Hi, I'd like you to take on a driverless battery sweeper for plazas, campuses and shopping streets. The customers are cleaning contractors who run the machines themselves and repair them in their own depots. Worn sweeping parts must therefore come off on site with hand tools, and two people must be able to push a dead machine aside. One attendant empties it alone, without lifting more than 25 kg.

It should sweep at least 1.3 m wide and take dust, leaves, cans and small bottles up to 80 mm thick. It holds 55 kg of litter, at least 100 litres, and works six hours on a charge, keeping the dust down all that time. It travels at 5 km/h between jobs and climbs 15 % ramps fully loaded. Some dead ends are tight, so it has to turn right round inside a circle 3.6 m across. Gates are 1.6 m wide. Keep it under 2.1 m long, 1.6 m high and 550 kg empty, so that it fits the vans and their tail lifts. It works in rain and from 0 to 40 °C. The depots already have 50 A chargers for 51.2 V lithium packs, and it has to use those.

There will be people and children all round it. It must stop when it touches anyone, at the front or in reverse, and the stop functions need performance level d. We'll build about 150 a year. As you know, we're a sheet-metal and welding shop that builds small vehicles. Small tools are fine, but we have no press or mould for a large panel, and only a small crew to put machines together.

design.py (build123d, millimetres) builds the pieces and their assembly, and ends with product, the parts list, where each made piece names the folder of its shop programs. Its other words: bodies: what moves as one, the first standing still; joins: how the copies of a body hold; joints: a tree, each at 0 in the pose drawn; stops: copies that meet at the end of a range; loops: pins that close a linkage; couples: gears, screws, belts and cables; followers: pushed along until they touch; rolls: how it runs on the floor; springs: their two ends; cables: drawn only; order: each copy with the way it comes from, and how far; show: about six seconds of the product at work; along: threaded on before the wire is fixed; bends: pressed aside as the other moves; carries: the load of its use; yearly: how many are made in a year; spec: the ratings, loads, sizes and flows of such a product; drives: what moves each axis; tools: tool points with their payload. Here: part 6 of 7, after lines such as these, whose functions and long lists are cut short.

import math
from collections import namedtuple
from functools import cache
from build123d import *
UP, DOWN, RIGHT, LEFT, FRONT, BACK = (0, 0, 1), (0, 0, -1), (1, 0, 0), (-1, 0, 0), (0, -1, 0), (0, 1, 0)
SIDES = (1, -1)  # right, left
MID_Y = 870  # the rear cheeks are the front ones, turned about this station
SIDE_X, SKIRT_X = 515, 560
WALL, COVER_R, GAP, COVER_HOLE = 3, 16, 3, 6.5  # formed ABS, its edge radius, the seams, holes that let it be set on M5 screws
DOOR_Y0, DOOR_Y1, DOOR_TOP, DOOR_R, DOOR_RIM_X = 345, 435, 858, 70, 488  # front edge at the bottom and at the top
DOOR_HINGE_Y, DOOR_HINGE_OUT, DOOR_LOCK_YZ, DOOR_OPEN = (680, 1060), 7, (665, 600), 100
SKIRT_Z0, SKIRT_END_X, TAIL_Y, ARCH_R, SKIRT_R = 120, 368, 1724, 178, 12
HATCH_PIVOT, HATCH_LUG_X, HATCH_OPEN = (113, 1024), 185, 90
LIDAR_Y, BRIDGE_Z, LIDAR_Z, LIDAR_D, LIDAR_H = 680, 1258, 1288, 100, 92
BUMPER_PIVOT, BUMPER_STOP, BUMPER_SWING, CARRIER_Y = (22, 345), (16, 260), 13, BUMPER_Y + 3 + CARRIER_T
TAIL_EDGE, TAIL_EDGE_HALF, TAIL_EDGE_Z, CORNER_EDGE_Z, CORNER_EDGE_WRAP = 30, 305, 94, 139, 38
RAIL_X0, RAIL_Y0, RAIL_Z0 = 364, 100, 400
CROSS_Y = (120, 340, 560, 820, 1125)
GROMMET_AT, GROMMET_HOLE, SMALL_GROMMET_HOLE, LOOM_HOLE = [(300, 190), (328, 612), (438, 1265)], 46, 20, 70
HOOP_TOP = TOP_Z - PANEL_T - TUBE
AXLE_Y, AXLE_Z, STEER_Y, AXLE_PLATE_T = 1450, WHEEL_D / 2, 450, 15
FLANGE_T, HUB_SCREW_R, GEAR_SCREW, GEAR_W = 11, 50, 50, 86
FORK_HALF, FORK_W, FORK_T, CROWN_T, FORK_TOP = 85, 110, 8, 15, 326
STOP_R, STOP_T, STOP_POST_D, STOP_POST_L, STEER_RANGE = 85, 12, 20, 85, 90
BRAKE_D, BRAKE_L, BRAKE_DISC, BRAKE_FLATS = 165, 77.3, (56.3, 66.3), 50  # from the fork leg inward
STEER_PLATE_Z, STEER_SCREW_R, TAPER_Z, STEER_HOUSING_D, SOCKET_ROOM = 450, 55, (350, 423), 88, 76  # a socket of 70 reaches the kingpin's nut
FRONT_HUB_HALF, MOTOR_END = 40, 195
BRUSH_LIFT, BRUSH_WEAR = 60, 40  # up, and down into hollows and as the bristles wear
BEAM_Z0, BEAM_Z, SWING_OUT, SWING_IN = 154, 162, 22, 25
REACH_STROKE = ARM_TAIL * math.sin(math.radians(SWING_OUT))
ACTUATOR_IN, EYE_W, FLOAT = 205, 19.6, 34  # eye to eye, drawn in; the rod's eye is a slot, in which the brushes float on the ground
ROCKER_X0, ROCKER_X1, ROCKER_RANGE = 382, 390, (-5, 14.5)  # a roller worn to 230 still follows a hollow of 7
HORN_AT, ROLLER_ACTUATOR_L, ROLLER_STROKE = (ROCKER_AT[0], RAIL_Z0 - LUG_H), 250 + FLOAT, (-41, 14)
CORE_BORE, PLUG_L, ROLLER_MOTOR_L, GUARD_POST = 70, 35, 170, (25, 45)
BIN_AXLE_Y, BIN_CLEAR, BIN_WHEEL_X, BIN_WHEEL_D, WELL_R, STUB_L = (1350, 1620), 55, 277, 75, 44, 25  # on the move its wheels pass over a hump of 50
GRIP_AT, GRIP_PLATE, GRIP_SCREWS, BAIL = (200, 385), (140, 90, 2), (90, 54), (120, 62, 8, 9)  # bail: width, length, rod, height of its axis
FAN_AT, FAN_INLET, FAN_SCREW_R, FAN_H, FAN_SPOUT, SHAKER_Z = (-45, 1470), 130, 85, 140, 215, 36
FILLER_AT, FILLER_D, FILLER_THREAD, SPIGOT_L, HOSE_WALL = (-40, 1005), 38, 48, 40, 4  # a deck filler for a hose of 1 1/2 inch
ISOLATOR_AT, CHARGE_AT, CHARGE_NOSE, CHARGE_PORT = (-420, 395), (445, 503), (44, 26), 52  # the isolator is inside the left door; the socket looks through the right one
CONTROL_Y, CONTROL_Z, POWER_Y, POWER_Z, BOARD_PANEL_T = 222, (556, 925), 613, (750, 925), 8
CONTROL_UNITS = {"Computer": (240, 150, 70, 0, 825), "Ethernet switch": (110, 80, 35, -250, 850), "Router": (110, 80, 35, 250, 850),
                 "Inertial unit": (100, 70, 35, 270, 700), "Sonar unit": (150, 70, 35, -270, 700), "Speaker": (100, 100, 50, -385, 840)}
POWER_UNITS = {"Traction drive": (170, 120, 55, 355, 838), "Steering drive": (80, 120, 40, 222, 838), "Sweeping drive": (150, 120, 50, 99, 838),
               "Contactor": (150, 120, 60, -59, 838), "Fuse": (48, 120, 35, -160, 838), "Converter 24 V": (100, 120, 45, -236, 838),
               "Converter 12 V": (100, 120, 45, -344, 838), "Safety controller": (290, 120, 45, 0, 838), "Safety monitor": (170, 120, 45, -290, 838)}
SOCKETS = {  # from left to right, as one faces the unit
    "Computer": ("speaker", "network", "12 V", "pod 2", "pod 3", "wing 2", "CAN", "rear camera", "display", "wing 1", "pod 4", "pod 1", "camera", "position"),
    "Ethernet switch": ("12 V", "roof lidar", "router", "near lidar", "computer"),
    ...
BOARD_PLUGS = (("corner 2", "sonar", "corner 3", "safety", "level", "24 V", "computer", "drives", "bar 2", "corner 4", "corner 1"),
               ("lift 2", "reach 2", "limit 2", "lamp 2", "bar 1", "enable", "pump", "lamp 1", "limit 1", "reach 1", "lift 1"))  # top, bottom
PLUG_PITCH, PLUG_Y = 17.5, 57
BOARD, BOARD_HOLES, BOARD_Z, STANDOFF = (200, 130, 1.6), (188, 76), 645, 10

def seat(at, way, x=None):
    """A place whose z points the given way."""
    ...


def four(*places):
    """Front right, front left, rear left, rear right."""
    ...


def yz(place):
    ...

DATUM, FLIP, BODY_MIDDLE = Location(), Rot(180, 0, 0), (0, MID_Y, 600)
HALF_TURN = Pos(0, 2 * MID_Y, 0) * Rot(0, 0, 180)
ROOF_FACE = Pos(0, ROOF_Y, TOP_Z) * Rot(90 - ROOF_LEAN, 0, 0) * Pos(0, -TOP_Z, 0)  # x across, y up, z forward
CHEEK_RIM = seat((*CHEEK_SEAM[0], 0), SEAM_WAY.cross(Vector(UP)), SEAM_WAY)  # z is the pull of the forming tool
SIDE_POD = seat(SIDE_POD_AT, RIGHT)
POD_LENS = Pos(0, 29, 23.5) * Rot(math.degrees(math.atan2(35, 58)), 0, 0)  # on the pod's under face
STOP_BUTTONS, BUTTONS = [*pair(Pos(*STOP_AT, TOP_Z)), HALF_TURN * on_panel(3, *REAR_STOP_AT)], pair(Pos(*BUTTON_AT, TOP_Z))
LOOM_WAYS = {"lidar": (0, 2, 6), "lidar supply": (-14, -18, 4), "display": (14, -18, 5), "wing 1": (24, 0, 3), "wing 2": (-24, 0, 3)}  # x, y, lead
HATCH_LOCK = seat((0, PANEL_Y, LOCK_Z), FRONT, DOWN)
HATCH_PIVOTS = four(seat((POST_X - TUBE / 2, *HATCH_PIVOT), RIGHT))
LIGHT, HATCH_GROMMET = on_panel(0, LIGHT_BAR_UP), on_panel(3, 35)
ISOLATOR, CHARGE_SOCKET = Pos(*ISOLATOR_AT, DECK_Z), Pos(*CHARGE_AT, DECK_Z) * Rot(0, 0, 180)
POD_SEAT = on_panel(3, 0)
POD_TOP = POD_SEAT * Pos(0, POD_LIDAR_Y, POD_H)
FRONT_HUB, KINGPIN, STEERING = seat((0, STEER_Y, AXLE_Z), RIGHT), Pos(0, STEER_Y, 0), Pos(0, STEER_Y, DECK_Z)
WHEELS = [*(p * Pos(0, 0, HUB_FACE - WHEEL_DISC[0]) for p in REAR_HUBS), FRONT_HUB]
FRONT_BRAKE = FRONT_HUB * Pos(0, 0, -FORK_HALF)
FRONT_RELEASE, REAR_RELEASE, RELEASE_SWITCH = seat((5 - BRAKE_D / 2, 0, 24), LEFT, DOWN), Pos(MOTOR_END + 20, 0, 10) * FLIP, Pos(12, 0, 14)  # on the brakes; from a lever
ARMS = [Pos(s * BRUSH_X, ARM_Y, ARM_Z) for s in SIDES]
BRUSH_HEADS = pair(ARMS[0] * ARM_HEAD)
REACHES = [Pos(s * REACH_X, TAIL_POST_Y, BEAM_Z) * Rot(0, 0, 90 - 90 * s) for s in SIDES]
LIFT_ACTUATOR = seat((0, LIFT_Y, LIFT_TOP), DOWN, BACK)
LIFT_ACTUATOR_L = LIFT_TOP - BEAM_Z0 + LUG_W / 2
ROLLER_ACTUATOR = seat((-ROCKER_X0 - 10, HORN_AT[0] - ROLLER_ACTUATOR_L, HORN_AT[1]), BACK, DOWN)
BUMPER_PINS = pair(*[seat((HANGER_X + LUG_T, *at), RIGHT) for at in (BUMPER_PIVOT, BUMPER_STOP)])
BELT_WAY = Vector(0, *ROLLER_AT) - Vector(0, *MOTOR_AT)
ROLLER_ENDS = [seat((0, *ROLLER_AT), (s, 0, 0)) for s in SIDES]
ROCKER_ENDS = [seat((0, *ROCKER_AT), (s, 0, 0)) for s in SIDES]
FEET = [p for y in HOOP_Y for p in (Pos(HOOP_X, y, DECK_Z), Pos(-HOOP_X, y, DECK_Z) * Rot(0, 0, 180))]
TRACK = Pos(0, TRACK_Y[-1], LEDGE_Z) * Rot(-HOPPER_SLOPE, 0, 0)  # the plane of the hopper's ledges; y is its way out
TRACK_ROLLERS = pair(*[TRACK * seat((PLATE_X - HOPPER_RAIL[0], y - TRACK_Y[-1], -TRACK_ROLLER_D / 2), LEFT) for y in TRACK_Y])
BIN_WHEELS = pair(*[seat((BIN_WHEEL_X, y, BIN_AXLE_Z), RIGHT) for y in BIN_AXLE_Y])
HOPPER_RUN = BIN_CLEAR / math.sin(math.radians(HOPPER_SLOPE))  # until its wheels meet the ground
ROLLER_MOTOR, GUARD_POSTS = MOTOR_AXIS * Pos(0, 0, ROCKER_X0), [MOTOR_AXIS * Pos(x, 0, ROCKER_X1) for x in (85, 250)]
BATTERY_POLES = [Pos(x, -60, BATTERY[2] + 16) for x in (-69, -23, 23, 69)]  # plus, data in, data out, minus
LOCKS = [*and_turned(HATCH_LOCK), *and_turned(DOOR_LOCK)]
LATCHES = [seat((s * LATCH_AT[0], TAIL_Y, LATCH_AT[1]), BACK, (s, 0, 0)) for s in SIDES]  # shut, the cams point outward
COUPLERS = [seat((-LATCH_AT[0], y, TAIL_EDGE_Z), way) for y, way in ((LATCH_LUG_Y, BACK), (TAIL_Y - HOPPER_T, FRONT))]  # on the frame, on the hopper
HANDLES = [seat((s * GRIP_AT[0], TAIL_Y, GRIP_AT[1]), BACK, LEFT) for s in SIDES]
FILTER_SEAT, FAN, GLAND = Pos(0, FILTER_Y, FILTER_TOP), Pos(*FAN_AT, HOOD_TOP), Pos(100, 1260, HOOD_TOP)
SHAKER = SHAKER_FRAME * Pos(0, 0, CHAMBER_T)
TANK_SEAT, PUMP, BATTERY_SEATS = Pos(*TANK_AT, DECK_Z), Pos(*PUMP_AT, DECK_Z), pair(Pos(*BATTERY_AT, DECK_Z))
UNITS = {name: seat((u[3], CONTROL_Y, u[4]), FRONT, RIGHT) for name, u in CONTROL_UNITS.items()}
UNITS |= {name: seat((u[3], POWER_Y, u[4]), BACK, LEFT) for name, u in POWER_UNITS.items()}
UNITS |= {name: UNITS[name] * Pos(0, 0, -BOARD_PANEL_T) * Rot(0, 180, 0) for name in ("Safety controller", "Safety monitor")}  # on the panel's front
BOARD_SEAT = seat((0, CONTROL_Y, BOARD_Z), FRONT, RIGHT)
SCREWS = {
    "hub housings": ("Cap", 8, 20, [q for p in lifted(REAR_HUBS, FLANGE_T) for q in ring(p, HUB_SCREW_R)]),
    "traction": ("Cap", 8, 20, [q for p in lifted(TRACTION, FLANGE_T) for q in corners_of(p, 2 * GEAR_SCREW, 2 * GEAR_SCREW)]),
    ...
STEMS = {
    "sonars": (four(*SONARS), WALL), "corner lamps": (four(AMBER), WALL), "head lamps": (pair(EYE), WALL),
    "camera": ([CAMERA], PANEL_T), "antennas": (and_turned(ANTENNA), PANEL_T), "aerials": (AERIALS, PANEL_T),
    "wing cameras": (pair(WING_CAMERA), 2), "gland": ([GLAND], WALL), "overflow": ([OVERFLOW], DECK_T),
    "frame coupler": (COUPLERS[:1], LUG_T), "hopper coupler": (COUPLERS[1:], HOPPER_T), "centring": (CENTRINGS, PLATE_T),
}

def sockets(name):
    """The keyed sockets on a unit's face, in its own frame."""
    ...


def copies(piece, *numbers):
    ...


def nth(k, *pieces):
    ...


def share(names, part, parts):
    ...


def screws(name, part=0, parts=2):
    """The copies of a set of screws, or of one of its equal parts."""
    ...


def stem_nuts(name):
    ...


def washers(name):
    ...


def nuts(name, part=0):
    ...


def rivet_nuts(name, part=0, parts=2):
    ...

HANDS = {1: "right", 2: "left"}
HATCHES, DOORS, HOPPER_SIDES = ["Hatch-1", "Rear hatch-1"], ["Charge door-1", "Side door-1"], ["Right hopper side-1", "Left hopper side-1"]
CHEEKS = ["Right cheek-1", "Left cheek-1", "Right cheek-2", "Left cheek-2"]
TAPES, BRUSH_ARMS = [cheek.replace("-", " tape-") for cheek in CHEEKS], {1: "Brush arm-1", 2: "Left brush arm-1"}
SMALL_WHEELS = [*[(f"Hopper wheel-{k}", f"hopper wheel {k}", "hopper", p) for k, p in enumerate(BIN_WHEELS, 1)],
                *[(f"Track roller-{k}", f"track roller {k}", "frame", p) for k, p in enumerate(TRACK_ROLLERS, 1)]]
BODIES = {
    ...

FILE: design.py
    "roller rotor": ["Roller rotor-1", "Motor pulley-1", "Short key-4", "Small end washer-7", *screws("motor pulley")],
    "roller actuator": ["Lift actuator-2"],
    "roller actuator rod": ["Lift rod-2"],
    "roller float bush": ["Float bush-2"],
    "impeller": ["Impeller-1"],
    "shaker rotor": ["Shaker rotor-1"],
    "hopper": [*nth(1, "Hopper floor", "Hopper front", "Hopper back", "Hopper rim", "Hopper edge"), *HOPPER_SIDES, "Hopper coupler-2", *stem_nuts("hopper coupler"),
               *[c for k in range(1, 5) for c in (*nth(k, "Wheel well", "Wheel plate", "Stub axle"), f"Pin nut-{k + 7}")],
               *[c for k in HANDS for c in (*nth(k, "Handle plate", "Latch barrel"), f"Button nut-{k + 5}")], *screws("handles"), *nuts("handles")],
    **{body: [copy] for copy, body, _, _ in SMALL_WHEELS},
    "bumper": [*nth(1, "Bumper carrier", "Bumper web", "Upper tier", "Lower tier", "Upper edge", "Lower edge"), *copies("Bumper arm", 1, 2), *screws("bumper"),
               "Small end washer-8", *screws("bumper spring", 1)],
    "hatch": [*nth(1, "Hatch", "Lidar bracket", "Sensor hood", "Near lidar", "Camera", "Lock barrel", "Lock nut", "Hatch grommet", "Lidar shade"), *copies("Hatch lug", 1, 2),
              *copies("Pivot shaft", 1, 2), *stem_nuts("camera"), *screws("near lidar"), *screws("lidar bracket"), *rivet_nuts("lidar bracket"), *screws("sensor hood")],
    "hatch lock": nth(1, "Lock plug", "Lock cam"),
    "rear hatch": ["Rear hatch-1", "Exhaust duct-1", *nth(3, "Stop button", "Button nut"), *nth(2, "Lock barrel", "Lock nut"),
                   *copies("Hatch lug", 3, 4), *copies("Pivot shaft", 3, 4), "Pod camera-5"],
    "rear hatch lock": nth(2, "Lock plug", "Lock cam"),
}
for k, hand in HANDS.items():
    BODIES |= {
        f"{hand} wheel": [*nth(k, "Tyre", "Rim", "Rear hub", "Half shaft", "Rear spacer", "Traction output", "Large end washer"), *screws("hub ends", k),
                          *copies("Hub bearing inner", 2 * k - 1, 2 * k), *copies("Long key", 2 * k - 1, 2 * k), *screws("wheels", k, 3)],
        f"{hand} reach rod": nth(k, "Reach rod"),
        f"{hand} arm": [BRUSH_ARMS[k], *nth(k, "Arm pin", "Spring post", "Brush motor", "Nozzle", "Small end washer"), *screws("arm pins", k), *screws("brush motors", k)],
        f"{hand} brush": [*nth(k, "Side brush", "Brush hub", "Brush shaft", "Short key"), f"Small end washer-{k + 2}", *screws("brushes", k)],
        f"{hand} door": [DOORS[k - 1], f"Door plate-{k}", *copies("Hinge door leaf", 2 * k - 1, 2 * k), *nth(k + 2, "Lock barrel", "Lock nut"), *screws("doors", k)],
        f"{hand} door lock": nth(k + 2, "Lock plug", "Lock cam"),
        f"{hand} hopper latch": nth(k, "Latch plug", "Latch cam"),
        f"{hand} handle": nth(k, "Handle"),
    }


def join(how, first, *others):
    return [[first, other, how] for other in others]


JOINS = [  # MIG fillets: all round on the filter box, stitched along sheet and on the bumper, 309L wire at the arm pins; sleeves and bosses are welded on mandrels
    *join("crimp", "Deck-1", *[nut for name in ("straps", "pump", "services", "battery", "feet") for nut in rivet_nuts(name)]),
    *join("crimp", "Hoop-1", *rivet_nuts("control panel")), *join("crimp", "Hoop-2", *rivet_nuts("power panel")),
    *[[f"{tube}-{1 + (place.position.X < 0)}", nut, "crimp"] for tube, names in (("Stringer", ("panel tops", "top cover", "roof feet")), ("Side rail", ("cheeks", "shoulders", "hinges")))
      for name in names for nut, place in zip(rivet_nuts(name), SCREWS[name][3])],
    *[[f"Cheek cleat-{k}", nut, "crimp"] for k, nut in enumerate(rivet_nuts("cleats"), 1)], *join("crimp", "Lidar bracket-1", *rivet_nuts("lidar bracket")),
    *join("crimp", "Roof front plate-1", *rivet_nuts("roof", 1)), *join("crimp", "Roof rear plate-1", *rivet_nuts("roof", 2)),
    *join("press", "Roof front plate-1", *copies("Clinch standoff", 1, 2)),
    *[j for k in range(1, 5) for j in join("weld", f"Post-{k}", f"Hatch striker-{(k + 1) // 2}", f"Hinge arm-{k}")],
    *[[*nth(k, *pieces), "press"] for k in range(1, 5) for pieces in (("Hinge arm", "Pivot barrel"), ("Hatch lug", "Pivot shaft"))],
    *join("weld", "Deck-1", *copies("Rail", 1, 2), *copies("Cross member", 1, 2, 3, 4), *copies("Post", 1, 2, 3, 4), *copies("Filter wall", 1, 2),
          *copies("Guide sleeve", 1, 2), "Chamber back-1"),
    *[[hook, "Deck-1", "weld"] for hook in copies("Battery hook", 1, 2, 3, 4)],
    *join("weld", "Steering plate-1", *copies("Cross member", 2, 3), *copies("Steering stop", 1, 2)),
    *join("weld", "Cross member-1", "Actuator lug-1", *copies("Guide plate", 1, 2), *copies("Bumper hanger", 1, 2), *copies("Bumper cheek", 1, 2)),
    *join("weld", "Rail-1", "Right seam bracket-1", "Right front stay-1"), *join("weld", "Rail-2", "Left seam bracket-1", "Left front stay-1", "Actuator lug-2"),
    *join("weld", "Filter wall-1", "Filter wall-2"), *join("weld", "Shaker frame-1", *copies("Beater bar", 1, 2)),
    *join("weld", "Lift crank-1", "Rocker shaft-1"), *join("weld", "Drive rocker-1", "Rocker hub-1"), *join("press", "Lift crank-1", *copies("Dowel", 1, 2)),
    *join("weld", "Fork crown-1", "Kingpin-1", "Stop post-1", *copies("Fork leg", 1, 2)),
    *join("weld", "Lift beam-1", "Beam rib-1", "Actuator lug-3", *copies("Arm boss", 1, 2), *copies("Spring post", 3, 4), *copies("Spring ear", 1, 2)),
    *[j for side in HOPPER_SIDES for j in join("weld", side, *nth(1, "Hopper floor", "Hopper front", "Hopper back", "Hopper rim"))],  # the hopper: TIG all round, in a jig
    *[j for end in nth(1, "Hopper front", "Hopper back") for j in join("weld", end, *nth(1, "Hopper floor", "Hopper rim"))],
    *[j for k in range(1, 5) for j in (*join("weld", f"Wheel well-{k}", f"Wheel plate-{k}", "Hopper floor-1", HOPPER_SIDES[k > 2]), [f"Wheel plate-{k}", "Hopper floor-1", "weld"])],
    *join("weld", "Bumper web-1", "Upper tier-1", "Lower tier-1"),
    *[j for k in range(1, 5) for j in join("weld", f"Hoop-{k}", *copies("Hoop foot", 2 * k - 1, 2 * k), *copies("Stringer", 1, 2), *copies("Side rail", 1, 2))],
    *[j for plate in nth(1, "Roof front plate", "Roof rear plate") for j in join("weld", plate, "Lidar bridge-1", *copies("Soffit", 1, 2))],
    *join("press", "Steering housing-1", *copies("Taper cup", 1, 2), "Kingpin seal-1"), *join("press", "Kingpin-1", "Taper cone-1"),
    *join("press", "Front hub-1", *copies("Front bearing outer", 1, 2)), *join("press", "Water tank-1", *copies("Tank outlet", 1, 2, 3), "Level switch-1"),
    *join("press", "Filler hose-1", "Water tank-1", "Deck filler-1"), *join("clamp", "Filler hose-1", *copies("Hose clamp", 1, 2)),
    *[[f"Camera pod-{k}", f"Pod camera-{k}", "glue"] for k in range(1, 5)],
    *[j for k, cheek in enumerate(CHEEKS) for j in join("glue", cheek, *copies("Cheek cleat", 2 * k + 1, 2 * k + 2))],
    *join("glue", "Fascia-1", *copies("Fascia cleat", 1, 2)), *join("glue", "Window tape-1", "Display window-1", "Roof front plate-1"),
    *join("glue", "Spout seal-1", "Fan case-1"), *join("glue", "Mouth seal-1", "Chamber back-1"), *join("glue", "Top seal-1", "Deck-1"),
    *join("glue", "Upper edge-1", "Upper tier-1"), *join("glue", "Lower edge-1", "Lower tier-1"), *join("glue", "Hopper edge-1", "Hopper back-1"),
    *join("glue", "Corner edge-1", "Right skirt-1"), *join("glue", "Corner edge-2", "Left skirt-1"), *join("glue", "Pod camera-5", "Rear hatch-1"),
    *join("glue", "Exhaust duct-1", "Rear hatch-1"), *join("glue", "Lidar shade-1", "Hatch-1"), *[[tape, cheek, "glue"] for tape, cheek in zip(TAPES, CHEEKS)],
]
for k in HANDS:
    JOINS += [
        *join("weld", f"Rail-{k}", *copies("Cross member", 1, 2, 3, 4, 5), *nth(k, "Side plate", "Axle plate", "Skirt bracket", "Rear stay")),
        *join("weld", f"Side plate-{k}", "Chamber hood-1", "Chamber back-1", *nth(k, "Hopper rail", "Hopper guide", "Pivot boss")),
        *join("weld", *nth(k, "End panel", "Hatch sill", "Cowl")), *join("weld", f"Guide plate-{k}", f"Guide sleeve-{k}"),
        *join("weld", f"Bumper hanger-{k}", "Spring bar-1"), *join("weld", f"Bumper arm-{k}", "Bumper carrier-1"),
        *join("weld", *nth(k, "Hopper rail", "Latch lug")), *join("weld", f"Filter wall-{k}", "Filter ring-1"),
        *join("weld", f"Door striker-{k}", f"Hoop-{k + 1}"), *join("weld", BRUSH_ARMS[k], *nth(k, "Arm pin", "Spring post")),
        *join("weld", HATCHES[k - 1], *copies("Hatch lug", 2 * k - 1, 2 * k)),
        *join("press", f"Hub housing-{k}", *copies("Hub bearing outer", 2 * k - 1, 2 * k), f"Shaft seal-{k}"),
        *join("press", f"Half shaft-{k}", *copies("Hub bearing inner", 2 * k - 1, 2 * k)),
        *join("press", f"Roller housing-{k}", *copies("Roller bearing outer", 2 * k - 1, 2 * k)),
        *join("press", f"Roller hub-{k}", *copies("Roller bearing inner", 2 * k - 1, 2 * k)),
        *join("press", f"Guide sleeve-{k}", *copies("Rocker bush", 2 * k + 1, 2 * k + 2)), *join("press", f"Arm boss-{k}", *copies("Bush", 2 * k - 1, 2 * k)),
        *join("glue", *nth(k, "End panel", "Hatch seal"), *copies("Brow seal", 2 * k - 1, 2 * k)), *join("glue", *nth(k, "Side rail", "Door seal")),
        *join("glue", "Top cover-1", *nth(k, "Seam seal", "Shoulder seal")),
        *join("press", f"Pivot boss-{k}", f"Rocker bush-{k}"),
    ]


def joint(name, kind, on, moves, place, axis=None, **words):
    return {"name": name, "type": kind, "on": on, "moves": moves, "at": list(place.position), "axis": list(axis or Plane(place).z_dir), **words}


JOINTS = [
    joint("steering", "hinge", "frame", "fork", KINGPIN * Pos(0, 0, TAPER_Z[1]), range=[-STEER_RANGE, STEER_RANGE]),
    joint("front wheel", "hinge", "fork", "front wheel", FRONT_HUB),
    joint("brush lift", "slide", "frame", "brush actuator rod", LIFT_ACTUATOR, UP, range=[-BRUSH_WEAR, BRUSH_LIFT]),
    joint("brush float", "slide", "brush actuator rod", "brush beam", LIFT_ACTUATOR * Pos(0, 0, LIFT_ACTUATOR_L), UP, range=[0, FLOAT], holds_by="load"),
    joint("roller lift", "hinge", "frame", "rocker", ROCKER_ENDS[0], range=list(ROCKER_RANGE)),
    joint("roller", "hinge", "rocker", "roller", ROLLER_ENDS[0]),
    joint("roller motor", "hinge", "rocker", "roller rotor", ROLLER_MOTOR),
    joint("roller actuator eye", "hinge", "frame", "roller actuator", ROLLER_ACTUATOR, RIGHT),
    joint("roller actuator", "slide", "roller actuator", "roller actuator rod", ROLLER_ACTUATOR, range=list(ROLLER_STROKE)),
    joint("roller float", "slide", "roller actuator rod", "roller float bush", ROLLER_ACTUATOR * Pos(0, 0, ROLLER_ACTUATOR_L), FRONT, range=[0, FLOAT], holds_by="load"),
    joint("fan", "hinge", "frame", "impeller", FAN),
    joint("shaker", "hinge", "frame", "shaker rotor", SHAKER * Pos(0, 0, SHAKER_Z), RIGHT),
    joint("hopper", "slide", "frame", "hopper", TRACK, Plane(TRACK).y_dir, range=[0, math.floor(HOPPER_RUN)], comes_out=True,  # then it rolls off on the ground
          after={f"{hand} hopper latch": 90 for hand in HANDS.values()}, holds_by=nth(1, "Latch cam", "Latch lug")),
    *[joint(body, "hinge", on, body, place * Pos(0, 0, STUB_L / 2)) for _, body, on, place in SMALL_WHEELS],
    joint("bumper", "hinge", "frame", "bumper", BUMPER_PINS[0], range=[0, BUMPER_SWING]),
    joint("hatch", "hinge", "frame", "hatch", HATCH_PIVOTS[0], LEFT, range=[0, HATCH_OPEN], after={"hatch lock": 90}, holds_by=nth(1, "Pivot barrel", "Pivot shaft")),
    joint("hatch lock", "hinge", "hatch", "hatch lock", HATCH_LOCK, range=[0, 90], holds_by=nth(1, "Lock barrel", "Lock plug")),
    joint("rear hatch", "hinge", "frame", "rear hatch", HATCH_PIVOTS[2], RIGHT, range=[0, HATCH_OPEN], after={"rear hatch lock": 90},
          holds_by=nth(3, "Pivot barrel", "Pivot shaft")),
    joint("rear hatch lock", "hinge", "rear hatch", "rear hatch lock", LOCKS[1], range=[0, 90], holds_by=nth(2, "Lock barrel", "Lock plug")),
]
DRIVES = [
    {"joint": "steering", "by": nth(1, "Steering gearbox", "Steering output"), "rated": 86, "peak": 120, "speed": 60},
    {"joint": "brush lift", "by": nth(1, "Lift actuator", "Lift rod"), "rated": 1000, "peak": 1200, "speed": 15, "brake": True},
    {"joint": "roller actuator", "by": nth(2, "Lift actuator", "Lift rod"), "rated": 1000, "peak": 1200, "speed": 15, "brake": True},
    {"joint": "roller", "by": nth(1, "Roller motor", "Roller rotor"), "rated": 8, "peak": 20, "speed": 3060},
    {"joint": "fan", "by": nth(1, "Fan case", "Impeller"), "rated": 0.6, "peak": 1.2, "speed": 15000},
    {"joint": "shaker", "by": nth(1, "Shaker motor", "Shaker rotor"), "rated": 0.15, "peak": 0.4, "speed": 18000},
]
for (k, hand), s in zip(HANDS.items(), SIDES):
    JOINTS += [
        joint(f"{hand} wheel", "hinge", "frame", f"{hand} wheel", WHEELS[k - 1], RIGHT),
        joint(f"{hand} reach", "slide", "brush beam", f"{hand} reach rod", REACHES[k - 1] * Pos(0, 0, 18), (-s, 0, 0), range=[0, round(REACH_STROKE, 1)]),
        joint(f"{hand} swing", "hinge", "brush beam", f"{hand} arm", ARMS[k - 1], (0, 0, -s), range=[-SWING_IN, SWING_OUT]),
        joint(f"{hand} brush", "hinge", f"{hand} arm", f"{hand} brush", BRUSH_HEADS[k - 1]),
        joint(f"{hand} door", "hinge", "frame", f"{hand} door", Pos(s * (SIDE_X + DOOR_HINGE_OUT), MID_Y, DOOR_TOP + GAP), (0, -s, 0), range=[0, DOOR_OPEN],
              after={f"{hand} door lock": 90}, holds_by=nth(2 * k, "Hinge frame leaf", "Hinge door leaf")),
        joint(f"{hand} door lock", "hinge", f"{hand} door", f"{hand} door lock", LOCKS[k + 1], range=[0, 90], holds_by=nth(k + 2, "Lock barrel", "Lock plug")),
        joint(f"{hand} hopper latch", "hinge", "hopper", f"{hand} hopper latch", LATCHES[k - 1], (0, s, 0), range=[0, 90], holds_by=nth(k, "Latch barrel", "Latch plug")),
        joint(f"{hand} handle", "hinge", "hopper", f"{hand} handle", HANDLES[k - 1] * Pos(0, 0, BAIL[3]), RIGHT, range=[0, 90], holds_by="hand"),
    ]
    DRIVES += [
        {"joint": f"{hand} wheel", "by": nth(k, "Traction gearbox", "Traction output"), "rated": 88, "peak": 150, "speed": 640, "brake": True},
        {"joint": f"{hand} reach", "by": nth(k, "Reach actuator", "Reach rod"), "rated": 500, "peak": 600, "speed": 10, "brake": True},
        {"joint": f"{hand} brush", "by": nth(k, "Brush motor", "Brush shaft"), "rated": 8, "peak": 20, "speed": 564},
    ]


# ======== Order of assembly ========

def put(way, travel, *names):
    """way: a direction, or a place whose z is the direction."""
    return {"put": list(names), "from": [round(v, 5) for v in (Plane(way).z_dir if isinstance(way, Location) else way)], "travel": travel}


def route(moves, *names):
    """moves: straight runs, from the place outward."""
    return {"put": list(names), "path": [list(move) for move in moves]}


def each(way, travel, *names):
    return [put(way, travel, name) for name in names]


def aside(name, first, steps, way, travel=None):
    """Built on the bench from the first copy, then fitted as one: from one direction, or by several moves."""
    return [{"group": name, "steps": [{"put": [first]}, *steps]}, put(way, travel, "@" + name) if travel else route(way, "@" + name)]


def along_axes(names, places, travel):
    ways = {}
    for copy, place in zip(names, places):
        ways.setdefault(tuple(round(v, 5) for v in Plane(place).z_dir), []).append(copy)
    return [put(way, travel, *alike) for way, alike in ways.items()]


def drive_in(name, part=0, parts=2, clear=2):
    return along_axes(screws(name, part, parts), share(SCREWS[name][3], part, parts), SCREWS[name][2] + clear)


def drive_on_washers(name):
    return along_axes(washers(name), SCREWS[name][3], 10) + drive_in(name)


def rivet(*names, part=0, parts=2):
    return [step for name in names for step in along_axes(rivet_nuts(name, part, parts), share(SCREWS[name][3], part, parts), 18)]

def stem_in(name, k, *names):
    place = STEMS[name][0][k - 1]
    return [put(place, 20, *names), put(place * FLIP, 14, stem_nuts(name)[k - 1])]


def lock_in(k):
    place = LOCKS[k - 1]
    return [put(place, 45, *nth(k, "Lock barrel", "Lock plug")), put(place * FLIP, 40, f"Lock nut-{k}"), put(place * FLIP, 10, f"Lock cam-{k}")]


def bearing(name, k):
    return nth(k, f"{name} bearing inner", f"{name} bearing outer")


OUTWARD = {1: (RIGHT, LEFT), 2: (LEFT, RIGHT)}  # out and in, on each side
ORDER = [
    {"put": ["Rail-1"]}, put(LEFT, 50, *copies("Cross member", 1, 2, 3, 4, 5)), put(LEFT, 50, "Rail-2"), put(UP, 30, "Steering plate-1"),
    put(DOWN, 80, *copies("Side plate", 1, 2), *copies("Steering stop", 1, 2), *copies("Guide plate", 1, 2), "Actuator lug-2"),
    put(BACK, 30, "Actuator lug-1"), put(DOWN, 400, "Chamber back-1"), put(DOWN, 400, "Chamber hood-1"),
    put(BACK, 600, *copies("Hopper rail", 1, 2)), put(BACK, 60, *copies("Latch lug", 1, 2), *copies("Hopper guide", 1, 2)),
    put(LEFT, 30, "Pivot boss-1"), put(RIGHT, 30, "Pivot boss-2"),
    put(RIGHT, 30, *nth(1, "Axle plate", "Skirt bracket", "Rear stay", "Right seam bracket", "Right front stay")),
    put(LEFT, 30, *nth(2, "Axle plate", "Skirt bracket", "Rear stay"), "Left seam bracket-1", "Left front stay-1"),
    put(FRONT, 30, *copies("Bumper hanger", 1, 2), *copies("Bumper cheek", 1, 2)), put(DOWN, 60, "Spring bar-1"), put(UP, 30, "Deck-1"),
    put(UP, 30, *copies("Battery hook", 1, 2, 3, 4)),
    put(UP, 130, *copies("Guide sleeve", 1, 2), *copies("Post", 1, 2, 3, 4), "Filter wall-1"), *each(UP, 130, "Filter wall-2", "Filter ring-1"),
    put(FRONT, 30, "Hatch striker-1"), put(BACK, 30, "Hatch striker-2"), put(UP, 60, *copies("Hinge arm", 1, 2, 3, 4)),
    *rivet("straps", "pump", "services", "battery", "feet"),  # after coating
    put(UP, 30, *copies("Rocker bush", 4, 6), *copies("Grommet", 1, 2, 3, 4, 5, 6)), put(DOWN, 30, *copies("Rocker bush", 3, 5), "Top seal-1"), put(BACK, 20, "Mouth seal-1"),
    *along_axes(copies("Track roller", *range(1, 9)), TRACK_ROLLERS, 40), *along_axes(copies("Stub axle", *range(5, 13)), TRACK_ROLLERS, 45),
    *[step for k in range(1, 5) for step in stem_in("centring", k, f"Centring screw-{k}")],
]
for k, (out, inward) in OUTWARD.items():  # rear wheels
    ORDER += [
        *aside(f"rear hub {k}", f"Half shaft-{k}", [put(out, 100, *bearing("Hub", 2 * k - 1)), *each(out, 120, *nth(k, "Rear spacer", "Hub housing")),
                                                    put(out, 60, *bearing("Hub", 2 * k)), put(out, 40, f"Shaft seal-{k}"),
                                                    put(FRONT, 20, f"Long key-{2 * k - 1}"),
                                                    route([(0, -4.2, 0), (60 * out[0], 0, 0)], f"Long key-{2 * k}")], out, 120),
        *drive_in("hub housings", k), *each(out, 50, *nth(k, "Rear hub", "Large end washer")), *drive_in("hub ends", k),
        put(inward, 100, *nth(k, "Traction gearbox", "Traction output", "Traction motor", "Traction brake", "Traction encoder")), *drive_in("traction", k, clear=90),
        put(out, 100, *nth(k, "Tyre", "Rim")), *drive_in("wheels", k, 3), put(out, 30, f"Rocker bush-{k}"),
    ]
ORDER += [  # steering: the lower cone is pressed on by its ring, on the bench; the upper one slides on from above
    *aside("steering housing", "Steering housing-1", [put(DOWN, 40, "Taper cup-1"), put(DOWN, 20, "Kingpin seal-1"), put(UP, 40, "Taper cup-2")], DOWN, 130),
    *drive_in("steering housing"),
    *aside("fork", "Fork crown-1", [put(DOWN, 20, *copies("Fork leg", 1, 2)), put(UP, 20, "Kingpin-1", "Stop post-1"), put(UP, 210, "Taper cone-1")], DOWN, 240),
    *each(UP, 130, "Taper cone-2", "Kingpin nut-1"), put(RIGHT, 20, "Long key-5"),
    put(UP, 100, *nth(1, "Steering gearbox", "Steering output", "Steering motor", "Steering encoder")), *drive_in("steering gear"),
    route([(0, -50, 0), (0, 0, -380)], *copies("Proximity switch", 1, 2)),
    *aside("front wheel", "Front hub-1", [put(RIGHT, 20, *bearing("Front", 1)), put(LEFT, 80, "Front spacer-1"), put(LEFT, 20, *bearing("Front", 2)),
                                          put(RIGHT, 100, "Tyre-3", "Rim-3"), *drive_in("wheels", 3, 3),
                                          put(RIGHT, 30, "Fork spacer-1"), put(LEFT, 30, "Fork spacer-2"),
                                          put(LEFT, 90, "Front brake-1", "Brake disc-1")], DOWN, 200),
    put(LEFT, 200, "Front axle-1"), put(RIGHT, 20, "Large end washer-3"), *drive_in("front axle"), *drive_in("front brake"),
    *aside("rocker shaft", "Rocker shaft-1", [put(LEFT, 20, "Lift crank-1"), put(LEFT, 20, *copies("Dowel", 1, 2))], LEFT, 800), put(DOWN, 15, "Long key-6"),
    put(FRONT, 20, "Front flap-1", "Flap-1"), put(FRONT, 20, *copies("Flap strip", 1, 2)), *drive_in("front flap"), *drive_in("rear flap"),
    put(BACK, 20, *nuts("front flap")), put(FRONT, 20, *nuts("rear flap")),
]
for k, (out, inward) in OUTWARD.items():  # roller: each end is built on its hub under a press; the brush goes in from the idler side
    ORDER += aside(f"roller end {k}", f"Roller hub-{k}", [
        *aside(f"chamber door {k}", f"Chamber door-{k}", [*each(out, 20, *nth(k, "Side flap", "Side flap strip")), *drive_in("side flaps", k),
                                                          put(inward, 20, *nuts("side flaps", k))], out, 100),
        *(aside("drive rocker", "Drive rocker-1", [put(out, 40, "Rocker hub-1")], out, 80) if k == 1 else [put(out, 80, "Idler rocker-1")]),
        *aside(f"roller housing {k}", f"Roller housing-{k}", [put(inward, 40, *bearing("Roller", j)) for j in (2 * k, 2 * k - 1)], out, 70),
        *drive_in("roller housings", k)], out, 100)
    ORDER += [*drive_in("drive door"), put(DOWN, 15, "Set screw-1"), put(LEFT, 900, "Roller brush-1")] if k == 1 else [*drive_in("idler door"), put(out, 25, "Star knob-1")]
ORDER += [
    put(LEFT, 80, "Roller motor-1", "Roller rotor-1"), *[route([(80, 0, 0), (0, 0, -400)], *names) for names in (washers("roller motor"), screws("roller motor"))],
    put(BACK, 15, "Short key-3"), put(BELT_WAY.normalized(), 15, "Short key-4"),
    put(RIGHT, 20, *copies("Short guard post", 1, 2)), put(RIGHT, 40, "Guard back-1"), put(RIGHT, 20, *copies("Long guard post", 1, 2)),
    put(RIGHT, 40, "Roller pulley-1", "Motor pulley-1"), put(RIGHT, 20, *copies("Small end washer", 5, 7)), *each(LEFT, 40, "Idler spacer-1", "Small end washer-6"),
    *drive_in("roller ends"), *drive_in("motor pulley"), {"put": ["Belt-1"], "in_place": "wound"},  # laid over the pulleys with the motor slid in
    route([(45, 0, 0), (0, 0, -400)], "Belt guard-1"), *drive_in("belt guard"),
    put(LEFT, 30, "Lift actuator-2", "Lift rod-2", "Float bush-2"), put(LEFT, 40, *copies("Actuator pin", 2, 4)), put(RIGHT, 15, "Pin nut-2"),
    put(LEFT, 20, "Earth strap-1"), *drive_in("chain"),
    *aside("brush beam", "Lift beam-1", [
        put(UP, 40, *copies("Arm boss", 1, 2), *copies("Spring post", 3, 4), "Beam rib-1"), put(DOWN, 20, "Actuator lug-3", *copies("Spring ear", 1, 2)),
        put(UP, 20, *copies("Bush", 2, 4)), put(DOWN, 20, *copies("Bush", 1, 3)), put(UP, 30, *copies("Guide rod", 1, 2)), *drive_in("guide rods"),
        *[put(UP, 60, *nth(k, "Reach actuator", "Reach rod")) for k in HANDS], *drive_in("reach"),
        *[step for k, head in zip(HANDS, BRUSH_HEADS) for step in aside(f"brush arm {k}", BRUSH_ARMS[k], [
            put(UP, 30, *nth(k, "Arm pin", "Spring post", "Nozzle")), put(head, 40, *nth(k, "Brush motor", "Brush shaft")), *drive_in("brush motors", k),
            put(Plane(head).x_dir, 15, f"Short key-{k}"), put(head * FLIP, 30, f"Brush hub-{k}")], DOWN, 200)],
        put(UP, 20, *copies("Small end washer", 1, 2)), *drive_in("arm pins"), put(UP, 50, *copies("Arm spring", 1, 2)),
        put(RIGHT, 30, "Lift actuator-1", "Lift rod-1", "Float bush-1"), put(RIGHT, 35, "Actuator pin-3"), put(LEFT, 15, "Pin nut-3")], DOWN, 360),
    route([(45, 0, 0), (0, 60, 0), (0, 0, -350)], "Actuator pin-1"), route([(-20, 0, 0), (0, 60, 0), (0, 0, -350)], "Pin nut-1"),
    *[step for k in HANDS for step in aside(f"eye bolt {k}", f"Eye bolt-{k}", [put(UP, 40, f"Eye bolt nut-{k + 2}")], [(0, 0, -40), (0, 45, 0), (0, 0, -450)])],
    put(UP, 30, *copies("Eye bolt nut", 1, 2)), route([(0, 45, 0), (0, 0, -420)], *copies("Balance spring", 1, 2)),
    *[step for k, head in zip(HANDS, BRUSH_HEADS) for step in each(head * FLIP, 30, f"Side brush-{k}", f"Small end washer-{k + 2}")], *drive_in("brushes"),

    put(UP, 130, "Filter-1"), put(UP, 20, *copies("Rubber mount", 1, 2, 3, 4)), *aside("shaker", "Shaker frame-1", [
        put(DOWN, 20, *copies("Beater bar", 1, 2)),
        put(UP, 30, "Shaker motor-1", "Shaker rotor-1"), *drive_in("shaker"), put(UP, 15, *nuts("shaker"))], UP, 40), *drive_in("shaker frame"),
    *aside("filter hood", "Filter hood-1", [
        put(UP, 30, "Fan case-1", "Impeller-1"), *drive_on_washers("fan"), put(BACK, 20, "Spout seal-1"), *stem_in("gland", 1, "Gland-1")], UP, 120),
    *drive_on_washers("filter hood"),
    *aside("tank", "Water tank-1", [put(UP, 50, "Tank outlet-3", "Filler hose-1"), *each(UP, 280, *copies("Hose clamp", 1, 2)),
                                    put(FRONT, 70, *copies("Tank outlet", 1, 2), "Level switch-1")], UP, 100),
    put(UP, 20, "Overflow fitting-1"), route([(0, 0, -80), (0, -190, 0), (0, 0, -400)], *stem_nuts("overflow")),
    put(UP, 330, *copies("Tank strap", 1, 2), "Pump-1", "Isolator-1", "Charge socket-1"), *drive_in("straps"), *drive_in("pump"), *drive_in("services"),
    *aside("upper frame", "Stringer-1", [
        put(DOWN, 30, *copies("Hoop", 1, 2, 3, 4)), put(UP, 30, "Stringer-2"), put(DOWN, 20, *copies("Hoop foot", *range(1, 9))),
        *[put(out, 30, *nth(k, "Side rail", "Door striker")) for k, (out, _) in OUTWARD.items()],
        *rivet("control panel", "power panel", "panel tops", "top cover", "cheeks", "shoulders", "hinges", "roof feet"), put(DOWN, 20, *copies("Door seal", 1, 2))], UP, 620),
    *[route([(0, 0, 70), Plane(FEET[k // 2]).y_dir * 40 * SIDES[k % 2], Plane(FEET[k // 2]).x_dir * 150], screw) for k, screw in enumerate(screws("feet"))],
    *aside("control panel", "Control panel-1", [
        put(FRONT, 20, *copies("Standoff", *range(1, 7))), put(FRONT, 20, "Controller board-1"), *drive_in("board"), put(FRONT, 20, "Board gasket-1"),
        *aside("board cover", "Board cover-1", [put(FRONT, 15, *copies("Entry strip", 1, 2))], FRONT, 50),
        *drive_in("board cover"), put(FRONT, 20, *nth(1, *CONTROL_UNITS)), *drive_in("control units")], [(0, -22, 0), (0, 0, 600)]), *drive_in("control panel"),
    *aside("power panel", "Power panel-1", [*along_axes(nth(1, *POWER_UNITS), [UNITS[name] for name in POWER_UNITS], 20), *drive_in("power units")],
           [(0, 120, 0), (0, 0, -200), (1100, 0, 0)]),
    *drive_in("power panel"), *[route([(0, -490, 0), (500 * s, 0, 0)], f"Battery-{k}") for k, s in zip(HANDS, SIDES)],
    *[route([(0, 0, 25), (0, -250, 0), (400 * s, 0, 0)], *screws("battery", k)) for k, s in zip(HANDS, SIDES)],
]
for k, (turn, out) in enumerate(((DATUM, FRONT), (HALF_TURN, BACK)), 1):
    ORDER += aside(f"end panel {k}", f"End panel-{k}", [
        put(-Vector(out), 20, *nth(k, "Hatch sill", "Cowl")), put((Vector(DOWN) - Vector(out)).normalized(), 12, f"Hatch seal-{k}"),
        put(turn * POD_SEAT, 20, *copies("Brow seal", 2 * k - 1, 2 * k)), put(turn * LIGHT * FLIP, 20, f"Light bar-{k}"),
        *drive_in("light bars", k), *stem_in("antennas", k, f"Antenna-{k}")], out, 400)
ORDER += [
    *drive_in("panel tops"),
    *aside("hatch", "Hatch-1", [
        put(DOWN, 30, *copies("Hatch lug", 1, 2)), put(HATCH_GROMMET, 10, "Hatch grommet-1"), put(FRONT, 10, "Lidar shade-1"), *lock_in(1), *stem_in("camera", 1, "Camera-1"),
        *aside("sensor pod", "Lidar bracket-1", [*rivet("lidar bracket"), put(POD_TOP * FLIP, 100, "Near lidar-1"), *drive_in("near lidar"),
                                                 put(POD_TOP, 120, "Sensor hood-1"), *drive_in("sensor hood")], POD_TOP, 60),
        *drive_in("lidar bracket")], [(0, 0, 30), (0, -200, 150)]),
    *aside("rear hatch", "Rear hatch-1", [
        put(DOWN, 30, *copies("Hatch lug", 3, 4)), put(FRONT, 20, "Exhaust duct-1"), *lock_in(2), put(BACK, 14, "Pod camera-5"),
        put(STOP_BUTTONS[2], 50, "Stop button-3"), put(STOP_BUTTONS[2] * FLIP, 45, "Button nut-3")], [(0, 0, 30), (0, 200, 150)]),
    *[put(place, 40, *nth(k, "Pivot barrel", "Pivot shaft")) for k, place in enumerate(HATCH_PIVOTS, 1)],
    *aside("top cover", "Top cover-1", [*[step for k in HANDS for step in stem_in("aerials", k, f"Aerial-{k}")],
                                        put(UP, 70, "Deck filler-1", "Tank cap-1"), put(DOWN, 65, "Filler nut-1"),
                                        put(UP, 50, *copies("Stop button", 1, 2), *copies("Key switch", 1, 2)), put(DOWN, 45, *copies("Button nut", 1, 2, 4, 5))], UP, 60),
    *drive_in("top cover"), put(UP, 10, "Roof grommet-1", *copies("Seam seal", 1, 2)), put(UP, 20, *copies("Shoulder seal", 1, 2)),
]
for k, (cheek, tape, pod, rim) in enumerate(zip(CHEEKS, TAPES, four(SIDE_POD), four(CHEEK_RIM)), 1):
    ORDER += [
        *aside(f"cheek {k}", cheek, [
            put(rim * FLIP, 30, *copies("Cheek cleat", 2 * k - 1, 2 * k), tape), *rivet("cleats", part=k, parts=4), *stem_in("corner lamps", k, f"Corner lamp-{k}"),
            *[step for j in (2 * k - 1, 2 * k) for step in stem_in("sonars", j, *nth(j, "Sonar", "Sonar membrane"))],
            put(pod, 20, f"Camera pod-{k}"), *drive_in("camera pods", k, 4), put(pod * POD_LENS, 14, f"Pod camera-{k}")], rim, 200),
        *drive_in("cheeks", k, 4),
    ]
for k, (hatch, x, y) in enumerate((("hatch", -1, -1), ("hatch", 1, -1), ("rear hatch", 1, 1), ("rear hatch", -1, 1)), 1):  # driven in the open hatchway
    ORDER.append(route([(70 * x, 0, 0), (0, 150 * y, 0)], *screws("cleats", k, 4)) | {"aside": {c: [0, 100 * y, 400] for c in BODIES[hatch] + BODIES[f"{hatch} lock"]}})
ORDER += [
    put(UP, 240, *copies("Shoulder", 1, 2)), *drive_in("shoulders"),
    *aside("roof frame", "Roof front plate-1", [
        put(BACK, 30, *copies("Soffit", 1, 2), "Lidar bridge-1"), put(BACK, 30, "Roof rear plate-1"),
        *rivet("roof"), put(ROOF_FACE, 15, *copies("Clinch standoff", 1, 2)),
        put(ROOF_FACE * FLIP, 20, "Display-1", "Display matrix-1"), *drive_in("display"), *each(ROOF_FACE, 20, "Window tape-1", "Display window-1"),
        *[step for k in HANDS for step in stem_in("wing cameras", k, f"Wing camera-{k}")],
        *each(UP, 20, "Bridge grommet-1", "Lidar mount-1"), put(UP, 20, "Roof lidar-1", "Roof lidar head-1"), *drive_in("lidar")], UP, 100),
    *drive_in("roof feet"), *aside("roof", "Roof-1", [put(UP, 15, "Lidar collar-1")], UP, 360), *drive_on_washers("roof"), put(UP, 20, "Lidar cap-1"), *drive_in("lidar cap"),
]
for k, (out, inward) in OUTWARD.items():
    ORDER += [
        route([(0, 150 * out[0], 0), (100 * out[0], 0, 0)], f"Lock cam-{k + 2}"),
        *aside(f"door {k}", DOORS[k - 1], [*[put(out, 20, *nth(j, "Hinge frame leaf", "Hinge door leaf")) for j in (2 * k - 1, 2 * k)],
                                           put(inward, 40, f"Door plate-{k}"), *drive_in("doors", k), *lock_in(k + 2)[:2]], out, 60), *drive_in("hinges", k),
    ]
ORDER += [
    put(BACK, 20, *copies("Rubber mount", 5, 6)), *stem_in("frame coupler", 1, "Hopper coupler-1"),
    *aside("hopper", "Hopper floor-1", [
        put(UP, 80, *copies("Wheel plate", 1, 2, 3, 4)), put(UP, 80, *copies("Wheel well", 1, 2, 3, 4)), put(RIGHT, 20, HOPPER_SIDES[0]), put(LEFT, 20, HOPPER_SIDES[1]),
        put(FRONT, 20, "Hopper front-1"), put(BACK, 20, "Hopper back-1"), put(UP, 20, "Hopper rim-1"),
        put(DOWN, 80, *copies("Hopper wheel", 1, 2, 3, 4)), *along_axes(copies("Stub axle", 1, 2, 3, 4), BIN_WHEELS, 50),
        *along_axes(copies("Pin nut", 8, 9, 10, 11), [p * FLIP for p in BIN_WHEELS], 15),
        *[put(BACK, 45, *nth(k, *unit)) for unit in (("Handle plate", "Handle"), ("Latch barrel", "Latch plug")) for k in HANDS],
        *drive_in("handles"), put(FRONT, 15, *nuts("handles")), put(FRONT, 45, *copies("Button nut", 6, 7)),
        *stem_in("hopper coupler", 1, "Hopper coupler-2"), put(BACK, 20, "Hopper edge-1")], [Plane(TRACK).y_dir * HOPPER_RUN, (0, 350, 0)]),
    route([(0, -12, 0), (0, 0, -200)], *copies("Latch cam", 1, 2)),  # set to their lugs from below
    put(FRONT, 20, "Small end washer-9"), *drive_in("bumper spring", 2), put(FRONT, 30, "Bumper spring-1"),
    *aside("bumper frame", "Bumper carrier-1", [put(BACK, 20, *copies("Bumper arm", 1, 2), "Small end washer-8"), *drive_in("bumper spring", 1)], FRONT, 150),
    *along_axes(copies("Actuator pin", 5, 6, 7, 8), BUMPER_PINS, 40), *along_axes(copies("Pin nut", 4, 5, 6, 7), [p * FLIP for p in BUMPER_PINS], 15),
    *aside("fascia", "Fascia-1", [put(BACK, 30, *copies("Fascia cleat", 1, 2)), *stem_in("head lamps", 1, "Right head lamp-1"),
                                  *stem_in("head lamps", 2, "Left head lamp-1")], FRONT, 280), *drive_on_washers("fascia"),
    *[route([(-20 * s, 0, 0), (0, -12, 0), (0, 0, -300)], screw) for screw, s in zip(screws("fascia cleats"), SIDES)],
    put(RIGHT, 220, "Right skirt-1"), put(LEFT, 220, "Left skirt-1"), *drive_on_washers("skirt noses"), *drive_on_washers("skirts"), *drive_on_washers("stays"),
    put(BACK, 40, *copies("Corner edge", 1, 2)), put(LEFT, 30, "Roller cover-1"), *drive_on_washers("roller cover"),
    *aside("bumper", "Bumper web-1", [put(UP, 20, "Upper tier-1"), put(DOWN, 20, "Lower tier-1"), put(FRONT, 150, "Upper edge-1", "Lower edge-1")], FRONT, 140),
    *drive_in("bumper"),
]


# ======== Harness and hoses ========

LADDER_Z, RISER_Y, UNDER_Z, DIP_Z, CROSSING_Z, STOP_LEAD_Z = HOOP_TOP + 4.5, 165, RAIL_Z0 - 14, POWER_Z[0] - 10, 975, 1003
FORK_COIL_R, FORK_COIL_PITCH, FORK_COIL_WRAP = FORK_W / 2 + 4, 11, 630  # from lock to lock the turns stay between the housing and the stop post
POWER, SIGNAL, SAFETY, WATER = "orange rubber", "black rubber", "yellow rubber", "blue rubber"


def to(x=None, y=None, z=None):
    """The next corner of a run; what isn't named stays."""
    return x, y, z


def cable(d, finish, one, other, on="frame", hanging=False, both=False, coil=()):
    """Two runs, each a plug's place and then its corners, joined at their last corners. The first, or both, are tied to the body "on";
    hanging leaves a free loop between them, or the turns of a coil. Corners are bent to 3.6 diameters."""
    runs = []
    for body, (place, *moves) in ((on, one), (on if both else "frame", other)):
        points = [place.position, (place * Pos(0, 0, 3.7 * d)).position]
        for move in moves:
            points.append(Vector(*[old if new is None else new for old, new in zip(points[-1], move)]))
        runs.append([(body, p) for p in points])
    through = []
    for run in (runs[0], runs[1][::-1]) if hanging else (runs[0] + runs[1][::-1],):
        run = [corner for corner, after in zip(run, run[1:]) if (corner[1] - after[1]).length > 0.01] + run[-1:]
        ways = [(b[1] - a[1]).normalized() for a, b in zip(run, run[1:])]
        through += coil if through else []
        through.append((*run[0], ways[0]))
        for (body, p), a, b in zip(run[1:], ways, ways[1:]):
            reach = 3.6 * d * math.tan(math.radians(a.get_angle(b)) / 2)
            through += [(body, p - a * reach, a), (body, p + b * reach, b)] if reach > 0.3 else []
        through.append((*run[-1], ways[-1]))
    return {"d": d, "finish": finish, "through": [[body, [round(v, 2) for v in p], [round(v, 4) for v in way]] for body, p, way in through]}


def plug(unit, socket):
    return UNITS[unit] * sockets(unit)[SOCKETS[unit].index(socket)]


def board_plug(name):
    """In the board's frame."""
    row = name in BOARD_PLUGS[1]
    return Pos((BOARD_PLUGS[row].index(name) - (len(BOARD_PLUGS[row]) - 1) / 2) * PLUG_PITCH, PLUG_Y * SIDES[row], BOARD[2])


def board(name):
    return BOARD_SEAT * Pos(0, 0, STANDOFF) * board_plug(name)


def tail(place, length=14):
    """The end of a unit's stem."""
    return place * Pos(0, 0, -length) * FLIP


def overhead(place, lane, y, drop=None):
    """From a plug on the control panel up onto the hoops, and back along them in a lane."""
    return [place, to(y=116), to(lane, RISER_Y, LADDER_Z), to(y=y), to(z=drop)]


def in_grommet(number, s, k):
    """x and y of way k of the six through a deck grommet."""
    x, y = GROMMET_AT[number]
    return s * (x + 12.5 * math.cos(math.radians(60 * k + 15))), y + 12.5 * math.sin(math.radians(60 * k + 15))


def below(name, s, k, z=UNDER_Z):
    """From the board's lower row down through a front grommet."""
    x, y = in_grommet(0, s, k)
    return [board(name), to(y=140 - 7 * k), to(x=x), to(z=530), to(y=y), to(z=z)]


def under_panel(place, s, k, level, z=UNDER_Z):
    """From the power panel down under its edge, across, and through a middle grommet."""
    x, y = in_grommet(1, s, k)
    return [place, to(z=level), to(y=y), to(x=x), to(z=z)]


def over_doorway(place, s, k, level, z):
    """From the power panel above the battery's way out, and down through a rear grommet."""
    x, y = in_grommet(2, s, k)
    return [place, to(z=level), *[to(x=x)] * (abs(x - place.position.X) > 60), to(x, y), to(z=z)]


def safety(socket):
    return plug("Safety controller", socket)


def monitor(socket):
    return plug("Safety monitor", socket)


def from_monitor(socket, s, k, z):
    """Over the power panel, back under the hoops' corners, and down through a rear grommet."""
    return [monitor(socket), to(z=958 + 2.5 * k), to(x=s * (400 + 3 * k)), to(y=1200), to(*in_grommet(2, s, k)), to(z=z)]


def fork_lead(d, run, z, socket, k, level, under):
    """Lies on the crown in loose turns round the steering housing, which open and close as the fork steers."""
    turns = [KINGPIN * Rot(0, 0, a) * Pos(0, -FORK_COIL_R, z + FORK_COIL_PITCH * a / 360) for a in range(0, FORK_COIL_WRAP + 1, 45)]
    first, last = turns[0].position, turns[-1].position
    coil = [(body, p.position, Plane(p).x_dir) for body, places in (("fork", turns[1:6]), ("frame", turns[8:-1])) for p in places]
    fixed = [*under_panel(socket, -1, k, level, under), to(x=-170), to(y=270), to(x=last.X), to(y=CROSS_Y[1]), to(y=first.Y, z=last.Z), to(y=last.Y)]
    return cable(d, SAFETY, [*run, to(z=z), to(x=first.X)], fixed, "fork", True, coil=coil)


def to_rear_pivot():
    """Up to the hatch's axis from below, clear of the upper edge that swings down behind it."""
    y, z = yz(HATCH_PIVOTS[2])
    return [to(y=y, z=CROSSING_Z), to(z=z)]


def loom(name):
    """x and y of a lead in the roof grommet."""
    return LOOM_WAYS[name][0], LIDAR_Y + LOOM_WAYS[name][1]


def link(d, finish, a, b, y, z):
    """Between two plugs of one panel."""
    return cable(d, finish, [a, to(y=y), to(z=z)], [b, to(y=y), to(z=z)])


# The ties and clips that hold each run to the frame are not drawn
# Rails
#   51.2 V, 125 A: two packs in series; plus > fuse > isolator > contactor box, minus > its busbar; single 25 mm2 cores.
#   Charging, 50 A: socket > 63 A fuse > plus, ahead of the isolator, so that the machine charges switched off; socket > minus busbar;
#     single 25 mm2 cores, 2 W/m each. All other cables carry both leads.
#   Switched 51.2 V: two contactors in series > traction drive (90 A peak), steering drive (15 A), sweeping drive (70 A peak).
#   Unswitched 51.2 V, each branch fused in the box: both converters, safety controller and its brake coils (5 A).
#   24 V, 15 A: converter > controller board, with a fuse for each branch: actuators 10 A, light bars and pump 3 A each, lamps 2 A, sensors and logic 1 A each.
#   12 V, 20 A: converter, five fused outputs > computer (cameras, display, speaker, inertial unit), switch, router, roof lidar, near lidar.
# Drives and inputs
#   Rear wheels: motor and encoder cables to the traction drive, through the rear grommets. All three brake coils: to the safety controller.
#   Steering: motor and output encoder to the steering drive; the two end switches to the board's "limit" plugs.
#   Roller, side brushes, fan and shaker: one channel each of the sweeping drive.
#   Lift and reach actuators: the board's four H-bridges, their potentiometers to its analogue inputs. At work each lift holds its pin mid-slot.
#   CAN: computer > board > safety controller, sonar unit (eight sonars), sweeping drive (and battery managers) > steering drive > traction drive.
# Stop circuit: three buttons and two bumper edges, two closed channels each, go to the safety controller. Its monitor adds the two corner
#   edges, the hopper's coupler (open when the hopper is 3 short of home or its edge is pressed), the three brakes' release switches, the
#   charge plug's pilot, and both rear wheels' speed: over 0.15 m/s in reverse, or 0.2 m/s while the sonars' field is not clear. Any of
#   these takes the torque off all three drives, drops both contactors, cuts the brake coils and opens "enable", the supply of actuators and
#   pump. The controller reads the mirror contacts and stays tripped until key 1 resets it. After an edge alone it allows a short creep away
#   from that edge. Key 2, while held, lifts the brakes with the drives off; without power each brake has a hand lever. The computer stays on.
RIGHT_POLES, LEFT_POLES = ([pack * p for p in BATTERY_POLES] for pack in BATTERY_SEATS)
ISOLATOR_POLES = [ISOLATOR * seat((34, -s * 15, 28), RIGHT) for s in SIDES]
CABLES = [
    cable(10, "red rubber", [LEFT_POLES[0], to(z=840), to(y=1150)], [plug("Fuse", "in"), to(y=800), to(y=900, z=840), to(y=1150)]),
    cable(10, "red rubber", [LEFT_POLES[3], to(z=860)], [RIGHT_POLES[0], to(z=860)]),
    cable(10, SIGNAL, [RIGHT_POLES[3], to(z=840), to(y=1150)], [plug("Contactor", "minus"), to(y=800), to(y=900, z=840), to(y=1150)]),
    *[cable(10, finish, [pole, to(x=socket.position.X), to(z=570)], [socket, to(z=570)]) for finish, pole, socket in (
        ("red rubber", ISOLATOR_POLES[1], plug("Fuse", "out")), ("red rubber", ISOLATOR_POLES[0], plug("Contactor", "plus")))],
    *[cable(10, finish, [CHARGE_SOCKET * seat((34, s * 15, 28), RIGHT), to(z=585), to(x=plug(unit, "charge").position.X)], [plug(unit, "charge"), to(z=585)])
      for finish, unit, s in (("red rubber", "Fuse", 1), (SIGNAL, "Contactor", -1))],
    cable(4, SAFETY, [CHARGE_SOCKET * seat((34, 0, 42), RIGHT), to(z=680)], [monitor("pilot"), to(y=CHARGE_AT[1]), to(z=680)]),
    link(5, SAFETY, monitor("controller"), safety("monitor"), 530, safety("monitor").position.Z),
    cable(5, SAFETY, [monitor("speed"), to(z=690), to(y=590)], [plug("Traction drive", "speed"), to(z=690), to(y=590)]),
    cable(4, SAFETY, overhead(plug("Sonar unit", "near"), -315, 500, 990), [monitor("near"), to(y=500), to(z=900)]),
    cable(3, SAFETY, [tail(COUPLERS[1])], [seat((-TAIL_EDGE_HALF, TAIL_Y + 22.1, TAIL_EDGE_Z), LEFT)], "hopper", both=True),
    cable(4, SAFETY, [tail(COUPLERS[0]), to(y=1600), to(x=-385), to(z=265), to(y=1330)], from_monitor("hopper", -1, 2, 265)),
    cable(5, SIGNAL, [LEFT_POLES[2], to(z=880)], [RIGHT_POLES[1], to(z=880)]),
    cable(5, SIGNAL, [RIGHT_POLES[2], to(z=855), to(y=1170)], [plug("Sweeping drive", "battery"), to(y=800), to(z=855), to(y=1170)]),
    *[cable(5, SAFETY, [safety(drive), to(z=DIP_Z - 6 * k)], [plug(drive, "STO"), to(z=DIP_Z - 6 * k)])
      for k, drive in enumerate(("Sweeping drive", "Steering drive", "Traction drive"))],
    *[cable(5, finish, [safety(output), to(z=DIP_Z)], [plug("Contactor", socket), to(z=DIP_Z)])
      for finish, output, socket in ((SAFETY, "Contactor", "coils"), (POWER, "48 V", "brakes"))],
    *[cable(5, SAFETY, [safety(f"{name} {k}"), to(z=STOP_LEAD_Z), to(s * lane, FILLER_AT[1])], [tail(places[k - 1], 42), to(z=STOP_LEAD_Z)])
      for name, places, lane in (("stop", STOP_BUTTONS, 190), ("key", BUTTONS, 75)) for k, s in zip(HANDS, SIDES)],
    cable(5, SAFETY, [tail(STOP_BUTTONS[2], 42), to(x=128), to(None, *yz(HATCH_PIVOTS[2])), to(x=149)],
          [safety("stop 3"), to(z=STOP_LEAD_Z), to(170, 1520), *to_rear_pivot()], "rear hatch"),
    cable(8, POWER, [board("enable"), to(y=147), to(z=525), to(y=340), to(z=620)], [safety("enable"), to(z=620)]),
    link(13, POWER, plug("Contactor", "traction"), plug("Traction drive", "48 V"), 760, 905),
    link(7, POWER, plug("Contactor", "steering"), plug("Steering drive", "48 V"), 705, 880),
    link(11, POWER, plug("Contactor", "sweeping"), plug("Sweeping drive", "48 V"), 735, 880),
    link(7, POWER, plug("Contactor", "24 V"), plug("Converter 24 V", "48 V"), 705, 860),
    link(7, POWER, plug("Contactor", "12 V"), plug("Converter 12 V", "48 V"), 715, 875),
    link(4, SIGNAL, plug("Sweeping drive", "CAN out"), plug("Steering drive", "CAN"), 684, 835),
    link(4, SIGNAL, plug("Steering drive", "CAN out"), plug("Traction drive", "CAN"), 692, 845),
    cable(7, POWER, [STEERING * seat((MOTOR_END, 0, GEAR_W / 2), RIGHT), to(x=250), to(y=560), to(z=DIP_Z)], [plug("Steering drive", "motor"), to(z=DIP_Z)]),
    cable(5, SIGNAL, [STEERING * Pos(0, 0, GEAR_W + 30), to(x=236), to(y=560), to(z=DIP_Z)], [plug("Steering drive", "encoder"), to(z=DIP_Z)]),
    cable(7, POWER, [FAN * seat((0, -46, 115), FRONT), to(y=1300)], [plug("Sweeping drive", "fan"), to(y=800), to(y=900, z=820), to(y=1150)]),
    cable(5, POWER, [SHAKER * seat((0, -31, SHAKER_Z), FRONT), to(y=GLAND.position.Y), to(x=GLAND.position.X), to(z=820)],
          [plug("Sweeping drive", "shaker"), to(y=800), to(y=900, z=820)]),
    cable(8, POWER, [tail(ROLLER_MOTOR, ROLLER_MOTOR_L)], [*under_panel(plug("Sweeping drive", "roller"), 1, 1, 710, 425), to(x=200)], "rocker", True),
    cable(5, SIGNAL, [LIFT_ACTUATOR * seat((56, 0, 75), RIGHT), to(x=150)], below("lift 1", 1, 2, 365)),
    cable(5, SIGNAL, [ROLLER_ACTUATOR * seat((38, -18, 95), FRONT)], [*below("lift 2", -1, 2), to(y=510)], "roller actuator", True),
    fork_lead(5, [FRONT_BRAKE * seat((0, BRAKE_D / 2, 20), BACK), to(y=STEER_Y - FORK_COIL_R)], FORK_TOP + 4, safety("brake 3"), 1, 715, UNDER_Z),
    fork_lead(4, [FRONT_BRAKE * FRONT_RELEASE * RELEASE_SWITCH, to(z=230), to(y=STEER_Y - FORK_COIL_R, z=275)], FORK_TOP + 9.5, monitor("release 3"), 2, 725, UNDER_Z + 6),
